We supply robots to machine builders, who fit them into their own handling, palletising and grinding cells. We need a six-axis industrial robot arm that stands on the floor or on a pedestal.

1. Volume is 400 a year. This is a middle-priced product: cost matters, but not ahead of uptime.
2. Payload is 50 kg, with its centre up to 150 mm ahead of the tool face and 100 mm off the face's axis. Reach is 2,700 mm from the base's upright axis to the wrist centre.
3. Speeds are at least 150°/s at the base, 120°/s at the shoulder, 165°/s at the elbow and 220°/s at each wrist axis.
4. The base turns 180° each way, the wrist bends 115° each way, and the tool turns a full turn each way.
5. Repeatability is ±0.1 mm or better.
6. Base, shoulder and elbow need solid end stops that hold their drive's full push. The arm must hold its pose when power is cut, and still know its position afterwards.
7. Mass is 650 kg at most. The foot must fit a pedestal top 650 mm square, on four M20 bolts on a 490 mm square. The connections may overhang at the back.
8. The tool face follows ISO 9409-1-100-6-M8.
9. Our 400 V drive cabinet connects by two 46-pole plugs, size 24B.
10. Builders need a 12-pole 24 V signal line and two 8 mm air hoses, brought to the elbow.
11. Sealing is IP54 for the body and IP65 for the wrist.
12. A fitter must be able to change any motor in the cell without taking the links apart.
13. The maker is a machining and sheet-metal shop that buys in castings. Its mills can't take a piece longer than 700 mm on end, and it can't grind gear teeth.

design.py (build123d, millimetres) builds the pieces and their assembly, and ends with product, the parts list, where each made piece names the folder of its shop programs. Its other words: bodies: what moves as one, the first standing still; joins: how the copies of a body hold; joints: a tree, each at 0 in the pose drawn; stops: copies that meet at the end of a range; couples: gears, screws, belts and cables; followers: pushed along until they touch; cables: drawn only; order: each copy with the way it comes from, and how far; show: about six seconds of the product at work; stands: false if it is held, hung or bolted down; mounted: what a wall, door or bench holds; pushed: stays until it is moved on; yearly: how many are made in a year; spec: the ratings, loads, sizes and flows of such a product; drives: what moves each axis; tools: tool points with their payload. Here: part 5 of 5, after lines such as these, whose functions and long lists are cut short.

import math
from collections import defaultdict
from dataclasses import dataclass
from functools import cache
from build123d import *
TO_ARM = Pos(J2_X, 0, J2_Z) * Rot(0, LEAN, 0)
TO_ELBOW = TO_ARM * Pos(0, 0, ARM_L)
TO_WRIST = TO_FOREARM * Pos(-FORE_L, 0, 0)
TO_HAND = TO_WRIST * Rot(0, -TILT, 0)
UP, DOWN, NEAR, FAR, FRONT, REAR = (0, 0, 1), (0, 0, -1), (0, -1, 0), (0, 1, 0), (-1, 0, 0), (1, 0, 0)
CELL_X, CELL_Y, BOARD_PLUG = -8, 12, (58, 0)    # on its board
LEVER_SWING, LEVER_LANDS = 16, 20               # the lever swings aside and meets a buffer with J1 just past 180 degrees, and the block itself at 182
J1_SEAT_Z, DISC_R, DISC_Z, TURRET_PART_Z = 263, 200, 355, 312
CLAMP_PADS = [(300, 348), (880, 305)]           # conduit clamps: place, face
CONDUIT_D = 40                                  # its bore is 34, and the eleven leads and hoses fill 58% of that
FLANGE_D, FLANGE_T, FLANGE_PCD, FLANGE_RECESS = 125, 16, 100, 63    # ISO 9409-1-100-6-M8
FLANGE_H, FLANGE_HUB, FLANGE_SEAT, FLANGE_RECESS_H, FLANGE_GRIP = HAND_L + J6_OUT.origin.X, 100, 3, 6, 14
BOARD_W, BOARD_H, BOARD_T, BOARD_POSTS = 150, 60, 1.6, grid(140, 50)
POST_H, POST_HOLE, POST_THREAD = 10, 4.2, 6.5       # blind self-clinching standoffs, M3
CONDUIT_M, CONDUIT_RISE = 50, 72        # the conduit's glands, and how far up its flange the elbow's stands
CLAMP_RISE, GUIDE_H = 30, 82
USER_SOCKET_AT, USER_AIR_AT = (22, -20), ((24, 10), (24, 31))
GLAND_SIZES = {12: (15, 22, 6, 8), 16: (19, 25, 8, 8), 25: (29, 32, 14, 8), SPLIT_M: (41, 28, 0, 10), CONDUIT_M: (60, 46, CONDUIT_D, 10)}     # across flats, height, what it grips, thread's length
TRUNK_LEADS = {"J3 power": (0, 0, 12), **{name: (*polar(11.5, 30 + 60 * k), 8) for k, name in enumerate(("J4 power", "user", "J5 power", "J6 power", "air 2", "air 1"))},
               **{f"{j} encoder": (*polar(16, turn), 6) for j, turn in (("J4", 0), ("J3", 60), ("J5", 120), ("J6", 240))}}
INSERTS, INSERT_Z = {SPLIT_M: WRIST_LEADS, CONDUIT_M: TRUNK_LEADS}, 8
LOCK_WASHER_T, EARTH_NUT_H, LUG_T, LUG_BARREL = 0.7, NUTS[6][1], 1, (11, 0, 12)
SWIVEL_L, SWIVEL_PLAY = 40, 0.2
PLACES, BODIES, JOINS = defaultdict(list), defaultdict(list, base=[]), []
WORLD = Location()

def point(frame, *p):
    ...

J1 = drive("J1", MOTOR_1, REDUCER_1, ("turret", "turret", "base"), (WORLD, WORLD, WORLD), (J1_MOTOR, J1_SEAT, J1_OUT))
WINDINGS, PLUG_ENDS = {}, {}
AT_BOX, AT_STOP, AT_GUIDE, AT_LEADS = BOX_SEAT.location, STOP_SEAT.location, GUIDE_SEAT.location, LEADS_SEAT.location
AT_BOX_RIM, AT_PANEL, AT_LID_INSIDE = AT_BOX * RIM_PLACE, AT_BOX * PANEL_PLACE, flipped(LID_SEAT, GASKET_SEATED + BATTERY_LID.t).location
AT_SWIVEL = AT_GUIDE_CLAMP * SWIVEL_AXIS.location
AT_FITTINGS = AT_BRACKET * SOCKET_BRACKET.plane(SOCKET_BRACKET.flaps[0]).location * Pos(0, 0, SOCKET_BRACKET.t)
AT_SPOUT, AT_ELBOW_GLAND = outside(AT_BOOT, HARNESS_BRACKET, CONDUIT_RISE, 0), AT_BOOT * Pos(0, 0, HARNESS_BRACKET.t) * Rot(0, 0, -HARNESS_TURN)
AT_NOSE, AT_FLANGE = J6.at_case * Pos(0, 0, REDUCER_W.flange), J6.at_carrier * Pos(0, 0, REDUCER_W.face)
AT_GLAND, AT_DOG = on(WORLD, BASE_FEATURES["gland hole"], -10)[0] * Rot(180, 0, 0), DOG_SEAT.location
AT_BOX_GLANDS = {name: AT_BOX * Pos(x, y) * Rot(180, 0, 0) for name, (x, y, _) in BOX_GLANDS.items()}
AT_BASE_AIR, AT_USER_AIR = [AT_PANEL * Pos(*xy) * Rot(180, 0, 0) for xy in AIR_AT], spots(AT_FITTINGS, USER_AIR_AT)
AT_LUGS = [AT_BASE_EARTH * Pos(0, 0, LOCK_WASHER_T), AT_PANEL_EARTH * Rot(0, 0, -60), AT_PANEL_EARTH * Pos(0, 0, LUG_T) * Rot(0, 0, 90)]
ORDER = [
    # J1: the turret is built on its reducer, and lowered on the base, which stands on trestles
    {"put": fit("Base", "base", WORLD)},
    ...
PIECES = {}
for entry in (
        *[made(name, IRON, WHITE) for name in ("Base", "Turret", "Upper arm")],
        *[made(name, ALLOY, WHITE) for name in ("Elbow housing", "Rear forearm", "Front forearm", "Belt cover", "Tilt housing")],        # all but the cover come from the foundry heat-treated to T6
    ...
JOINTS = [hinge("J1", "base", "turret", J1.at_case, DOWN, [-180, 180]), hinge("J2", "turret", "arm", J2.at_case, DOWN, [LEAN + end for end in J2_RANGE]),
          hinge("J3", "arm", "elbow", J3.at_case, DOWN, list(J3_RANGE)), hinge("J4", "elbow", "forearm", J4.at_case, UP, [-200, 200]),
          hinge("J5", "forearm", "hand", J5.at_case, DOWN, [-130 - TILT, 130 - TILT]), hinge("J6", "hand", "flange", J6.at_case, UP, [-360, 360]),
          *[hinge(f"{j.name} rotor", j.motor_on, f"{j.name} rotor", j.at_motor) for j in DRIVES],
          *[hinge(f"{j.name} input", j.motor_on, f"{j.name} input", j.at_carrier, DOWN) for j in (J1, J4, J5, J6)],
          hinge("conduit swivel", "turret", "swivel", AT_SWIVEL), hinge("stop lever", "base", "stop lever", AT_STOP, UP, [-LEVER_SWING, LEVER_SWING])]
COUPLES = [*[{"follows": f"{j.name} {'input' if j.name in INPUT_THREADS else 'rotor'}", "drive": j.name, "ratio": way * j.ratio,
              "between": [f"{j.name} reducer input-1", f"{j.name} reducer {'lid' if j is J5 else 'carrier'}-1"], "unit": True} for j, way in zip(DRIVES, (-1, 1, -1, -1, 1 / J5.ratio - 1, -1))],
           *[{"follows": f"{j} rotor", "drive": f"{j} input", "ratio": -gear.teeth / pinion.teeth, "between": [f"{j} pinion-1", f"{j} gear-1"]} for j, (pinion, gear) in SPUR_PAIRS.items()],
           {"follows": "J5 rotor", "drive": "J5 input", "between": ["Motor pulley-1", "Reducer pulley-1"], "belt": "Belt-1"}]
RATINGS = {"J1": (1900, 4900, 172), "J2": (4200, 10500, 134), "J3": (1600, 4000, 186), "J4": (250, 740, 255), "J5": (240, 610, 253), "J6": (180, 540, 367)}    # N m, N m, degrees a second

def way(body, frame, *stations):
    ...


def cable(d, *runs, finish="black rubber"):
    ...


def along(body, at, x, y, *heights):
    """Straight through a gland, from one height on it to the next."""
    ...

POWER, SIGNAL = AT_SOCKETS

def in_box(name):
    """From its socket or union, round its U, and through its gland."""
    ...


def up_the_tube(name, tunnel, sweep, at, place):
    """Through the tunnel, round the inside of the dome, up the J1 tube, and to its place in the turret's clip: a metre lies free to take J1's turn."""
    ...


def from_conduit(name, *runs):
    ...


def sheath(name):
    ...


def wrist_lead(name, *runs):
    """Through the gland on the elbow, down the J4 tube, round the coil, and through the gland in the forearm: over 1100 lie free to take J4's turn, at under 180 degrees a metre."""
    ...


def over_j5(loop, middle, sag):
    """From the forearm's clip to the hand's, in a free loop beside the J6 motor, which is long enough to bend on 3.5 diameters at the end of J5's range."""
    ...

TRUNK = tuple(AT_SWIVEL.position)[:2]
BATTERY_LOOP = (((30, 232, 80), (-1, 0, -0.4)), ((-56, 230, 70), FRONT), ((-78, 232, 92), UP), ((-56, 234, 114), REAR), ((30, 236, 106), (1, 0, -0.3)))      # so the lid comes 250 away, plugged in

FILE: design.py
# Only glands, clamps, clips and plugs hold the cables. The points between follow the nearest link, and the elbow's lies
# against the arm in J3's last 12 degrees. The leads and hoses run on unbroken through the conduit, and are drawn only beyond its ends
HARNESS = [
    # The conduit is parted in the swivel on the turret, so J1 doesn't twist it; the leads lie loose in it from the base to the elbow
    cable(CONDUIT_D, along("base", AT_BOX_GLANDS["trunk"], 0, 0, INSERT_Z, GLAND_SIZES[CONDUIT_M][1]), way("base", WORLD, ((130, -7, 52), (-1, -0.1, 0)), ((3, 10, 177), (0, 0.1, 1))),
          way("turret", WORLD, ((*TRUNK, DISC_Z), UP)), along("swivel", AT_SWIVEL, 0, 0, SWIVEL_L / 2 + 8, 1)),
    cable(CONDUIT_D, along("turret", AT_SWIVEL, 0, 0, 0, -SWIVEL_L / 2), way("turret", WORLD, ((130, 56, 594), (1, 0.4, 0)), ((244, 119, 465), (0, 0, -1)), ((153, 217, 330), (-1, 0.8, -0.1))),
          way("arm", TO_ARM, ((113, 371, -23), (-1, 0.8, 0.7)), ((16, 393, 101), (-0.2, -0.2, 1)), *[((0, y + CLAMP_RISE, z), UP) for z, y in CLAMP_PADS]),
          way("elbow", TO_ELBOW, ((-40, 350, 40), (-0.3, 0.1, 1)), ((-84, 352, 200), (-0.1, -0.4, 1)), ((-61, 228, 300), (0.2, -1, 0.1))), along("elbow", AT_SPOUT, 0, 0, GLAND_SIZES[CONDUIT_M][1], INSERT_Z)),
    cable(14, up_the_tube("J1 power", (128, 44, 56), (165, 175, 70), (-24, -7), (7, 0)), way("turret", WORLD, ((-10, -40, 525), (1, 0.1, 0.8))),
          way("turret", J1.at_motor, ((-50, 110, 191), (1, 0.7, 0)), ((24, 156, 191), (1, 0.2, 0.1))), PLUG_ENDS["J1"][:1]),
    cable(8, up_the_tube("J1 encoder", (128, 68, 66), (185, 178, 48), (-11, -10), (0, 9.5)), way("turret", WORLD, ((-38, 13, 525), (0.6, 0.2, 1))),
          way("turret", J1.at_motor, ((-59, 95, 245), (1, 0.3, 0)), ((28, 110, 245), (1, -0.2, 0))), PLUG_ENDS["J1"][1:]),
    cable(14, up_the_tube("J2 power", (128, -44, 56), (180, 156, 48), (-10, -24), (-7, 0)), way("turret", WORLD, ((-23, -69, 475), (-0.2, -1, 0.1))), PLUG_ENDS["J2"][:1]),
    cable(8, up_the_tube("J2 encoder", (128, -68, 66), (200, 168, 72), (-22, -19.5), (0, -9.5)), way("turret", WORLD, ((-60, -100, 485), (-0.4, -1, 0))), PLUG_ENDS["J2"][1:]),
    from_conduit("J3 power", way("elbow", TO_ELBOW, ((-51, -66, 118), (-1, -0.6, -0.2))), PLUG_ENDS["J3"][:1]),
    from_conduit("J3 encoder", way("elbow", TO_ELBOW, ((-50, -70, 100), (0, -1, 0)), ((-68, -130, 102), (0, -1, -0.2))), PLUG_ENDS["J3"][1:]),
    from_conduit("J4 power", PLUG_ENDS["J4"][:1]),
    from_conduit("J4 encoder", PLUG_ENDS["J4"][1:]),
    from_conduit("user", way("elbow", TO_ELBOW, ((-55, -34, 196), (-0.2, -1, 0.8))), way("elbow", AT_FITTINGS, ((*USER_SOCKET_AT, -12), UP))),
    from_conduit("air 1", way("elbow", TO_ELBOW, ((-61, -31, 226), (-0.6, -1, 0.4))), way("elbow", AT_USER_AIR[0], ((0, 0, -12), UP))),
    from_conduit("air 2", way("elbow", TO_ELBOW, ((-60, -21, 234), (-0.6, -1, 0.5))), way("elbow", AT_USER_AIR[1], ((0, 0, -12), UP))),
    wrist_lead("J5 power", way("forearm", TO_WRIST, ((293, -10, -55), FRONT)), PLUG_ENDS["J5"][:1]),
    wrist_lead("J5 encoder", way("forearm", TO_WRIST, ((292, -36, -49), FRONT)), PLUG_ENDS["J5"][1:]),
    wrist_lead("J6 power", way("forearm", TO_WRIST, ((262, 10, 60), FRONT)), over_j5(0, 84, -46), way("hand", TO_HAND, ((-56, 5, -29), DOWN), ((-36, -13, -68), (1, -0.8, -0.3))), PLUG_ENDS["J6"][:1]),
    wrist_lead("J6 encoder", way("forearm", TO_WRIST, ((256, 1, 50), FRONT)), over_j5(1, 86, -57), way("hand", TO_HAND, ((-46, 5, -26), DOWN), ((-24, 5, -47), REAR)), PLUG_ENDS["J6"][1:]),
    cable(6, in_box("battery"), way("base", WORLD, ((110, 90, 88), (-1, 0.6, -0.1))), along("base", AT_GLAND, 0, 0, GLAND_SIZES[12][1] + 2, -10),
          way("base", WORLD, *BATTERY_LOOP), way("base", AT_LID_INSIDE, ((*BOARD_PLUG, POST_H + BOARD_T + 8), DOWN))),
    *[cable(d, in_box(name), finish=sheath(name)) for name, (_, _, d) in TRUNK_LEADS.items()],
    # earth: from the power socket to the panel's stud, and with the same slack on to the base's own screw
    cable(4, way("base", POWER, ((-50, 10, -16), DOWN)), way("base", AT_PANEL, ((-68, 24, 53), (-1, 0, 0))), way("base", AT_LUGS[1], (LUG_BARREL, DOWN)), finish="green plastic"),
    cable(4, way("base", AT_LUGS[2], (LUG_BARREL, UP)), way("base", AT_BOX, ((-114, -72, 57), (0.2, -0.2, -1))), way("base", AT_LUGS[0], (LUG_BARREL, DOWN)), finish="green plastic"),
]

product = {
    "name": "Six-axis industrial robot arm, 50 kg payload, 2700 mm reach",
    "yearly": 400,
    "pieces": PIECES,
    "bodies": dict(BODIES),
    "joins": JOINS,
    "joints": JOINTS,
    "couples": COUPLES,
    "followers": [{"joint": "stop lever", "between": ["J1 lever-1", "J1 dog-1"], "pushed": True}],
    "stops": [{"joint": "stop lever", "at": way * LEVER_SWING, "between": ["J1 lever-1", f"Buffer rod-{k}"]} for k, way in ((1, 1), (2, -1))],
    "drives": [{"joint": j, "by": WINDINGS[j], "rated": rated, "peak": peak, "speed": speed, "brake": True} for j, (rated, peak, speed) in RATINGS.items()],
    "tools": [{"on": "Tool flange-1", "at": point(AT_FLANGE, 0, 0, FLANGE_H), "payload_kg": 50}],
    # Rails, all from the controller's cabinet (3 x 400 V, 8 kVA), which is left out; its stop button cuts motor power and the brake rail:
    #   motor power, 400 V three-phase from six servo drivers, on the lower socket: peak J1 28 A and J3 22 A on doubled poles, J2 35 A on tripled, J4 to J6 9 A each (30 poles)
    #   brakes, 24 V DC, 4.5 A in all, from each driver's brake output, on the lower socket; two cores in each power lead (12 poles)
    #   encoders, 5 V DC, 0.15 A each and a data pair to each driver's feedback input, on the upper socket (24 poles)
    #   encoder backup, 3.6 V, 0.3 mA, from the battery board in the base, by its lead to the upper socket, where it joins the encoder leads (2 poles)
    #   user signals, 24 V DC, 2 A, from the cabinet's I/O, on the upper socket (12 poles)
    #   earth, from the lower socket to the panel's stud and the base's earth screw, and in each power lead to its motor and the bare seat that this stands on;
    #     the upper arm carries only sheathed leads in a plastic conduit
    # Every lead runs in one length from a base socket to its plug; none is spliced
    # J1, J2: a power and brake lead (14) and an encoder lead (8) each, through their glands, the base and the J1 tube, to the clip on the turret
    # J3 (12, 6), J4, J5, J6 (8, 6 each) and the user's socket (8): in the conduit (40) to the bracket on the elbow; J5 and J6 go on through the J4 tube
    # Air, 7 bar: two hoses (8) from the panel's unions, inside the conduit, to those on the elbow
    "cables": HARNESS,
    "order": ORDER,
    "show": [{"move": {"J1": 40, "J2": 75, "J3": -15, "J5": 0}, "seconds": 1.4},
             {"move": {"J1": 40, "J2": 40, "J3": -20, "J4": 0, "J5": 20, "J6": 180}, "seconds": 0.8},
             {"move": {"J1": -100, "J2": 55, "J3": 10, "J4": 90, "J5": -70, "J6": -200}, "seconds": 1.6},
             {"move": {"J1": -100, "J2": 85, "J3": -25, "J4": 0, "J5": 0, "J6": -200}, "seconds": 0.9},
             {"move": {"J1": 0, "J2": 0, "J3": 0, "J4": 0, "J5": 0, "J6": 0}, "seconds": 1.4}],
    "stands": False,
    "mounted": ["Base-1"],
    "spec": {"grams": 550000, "ip": 54, "mates": [["Tool flange-1", f"PCD {FLANGE_PCD}"]]},
}
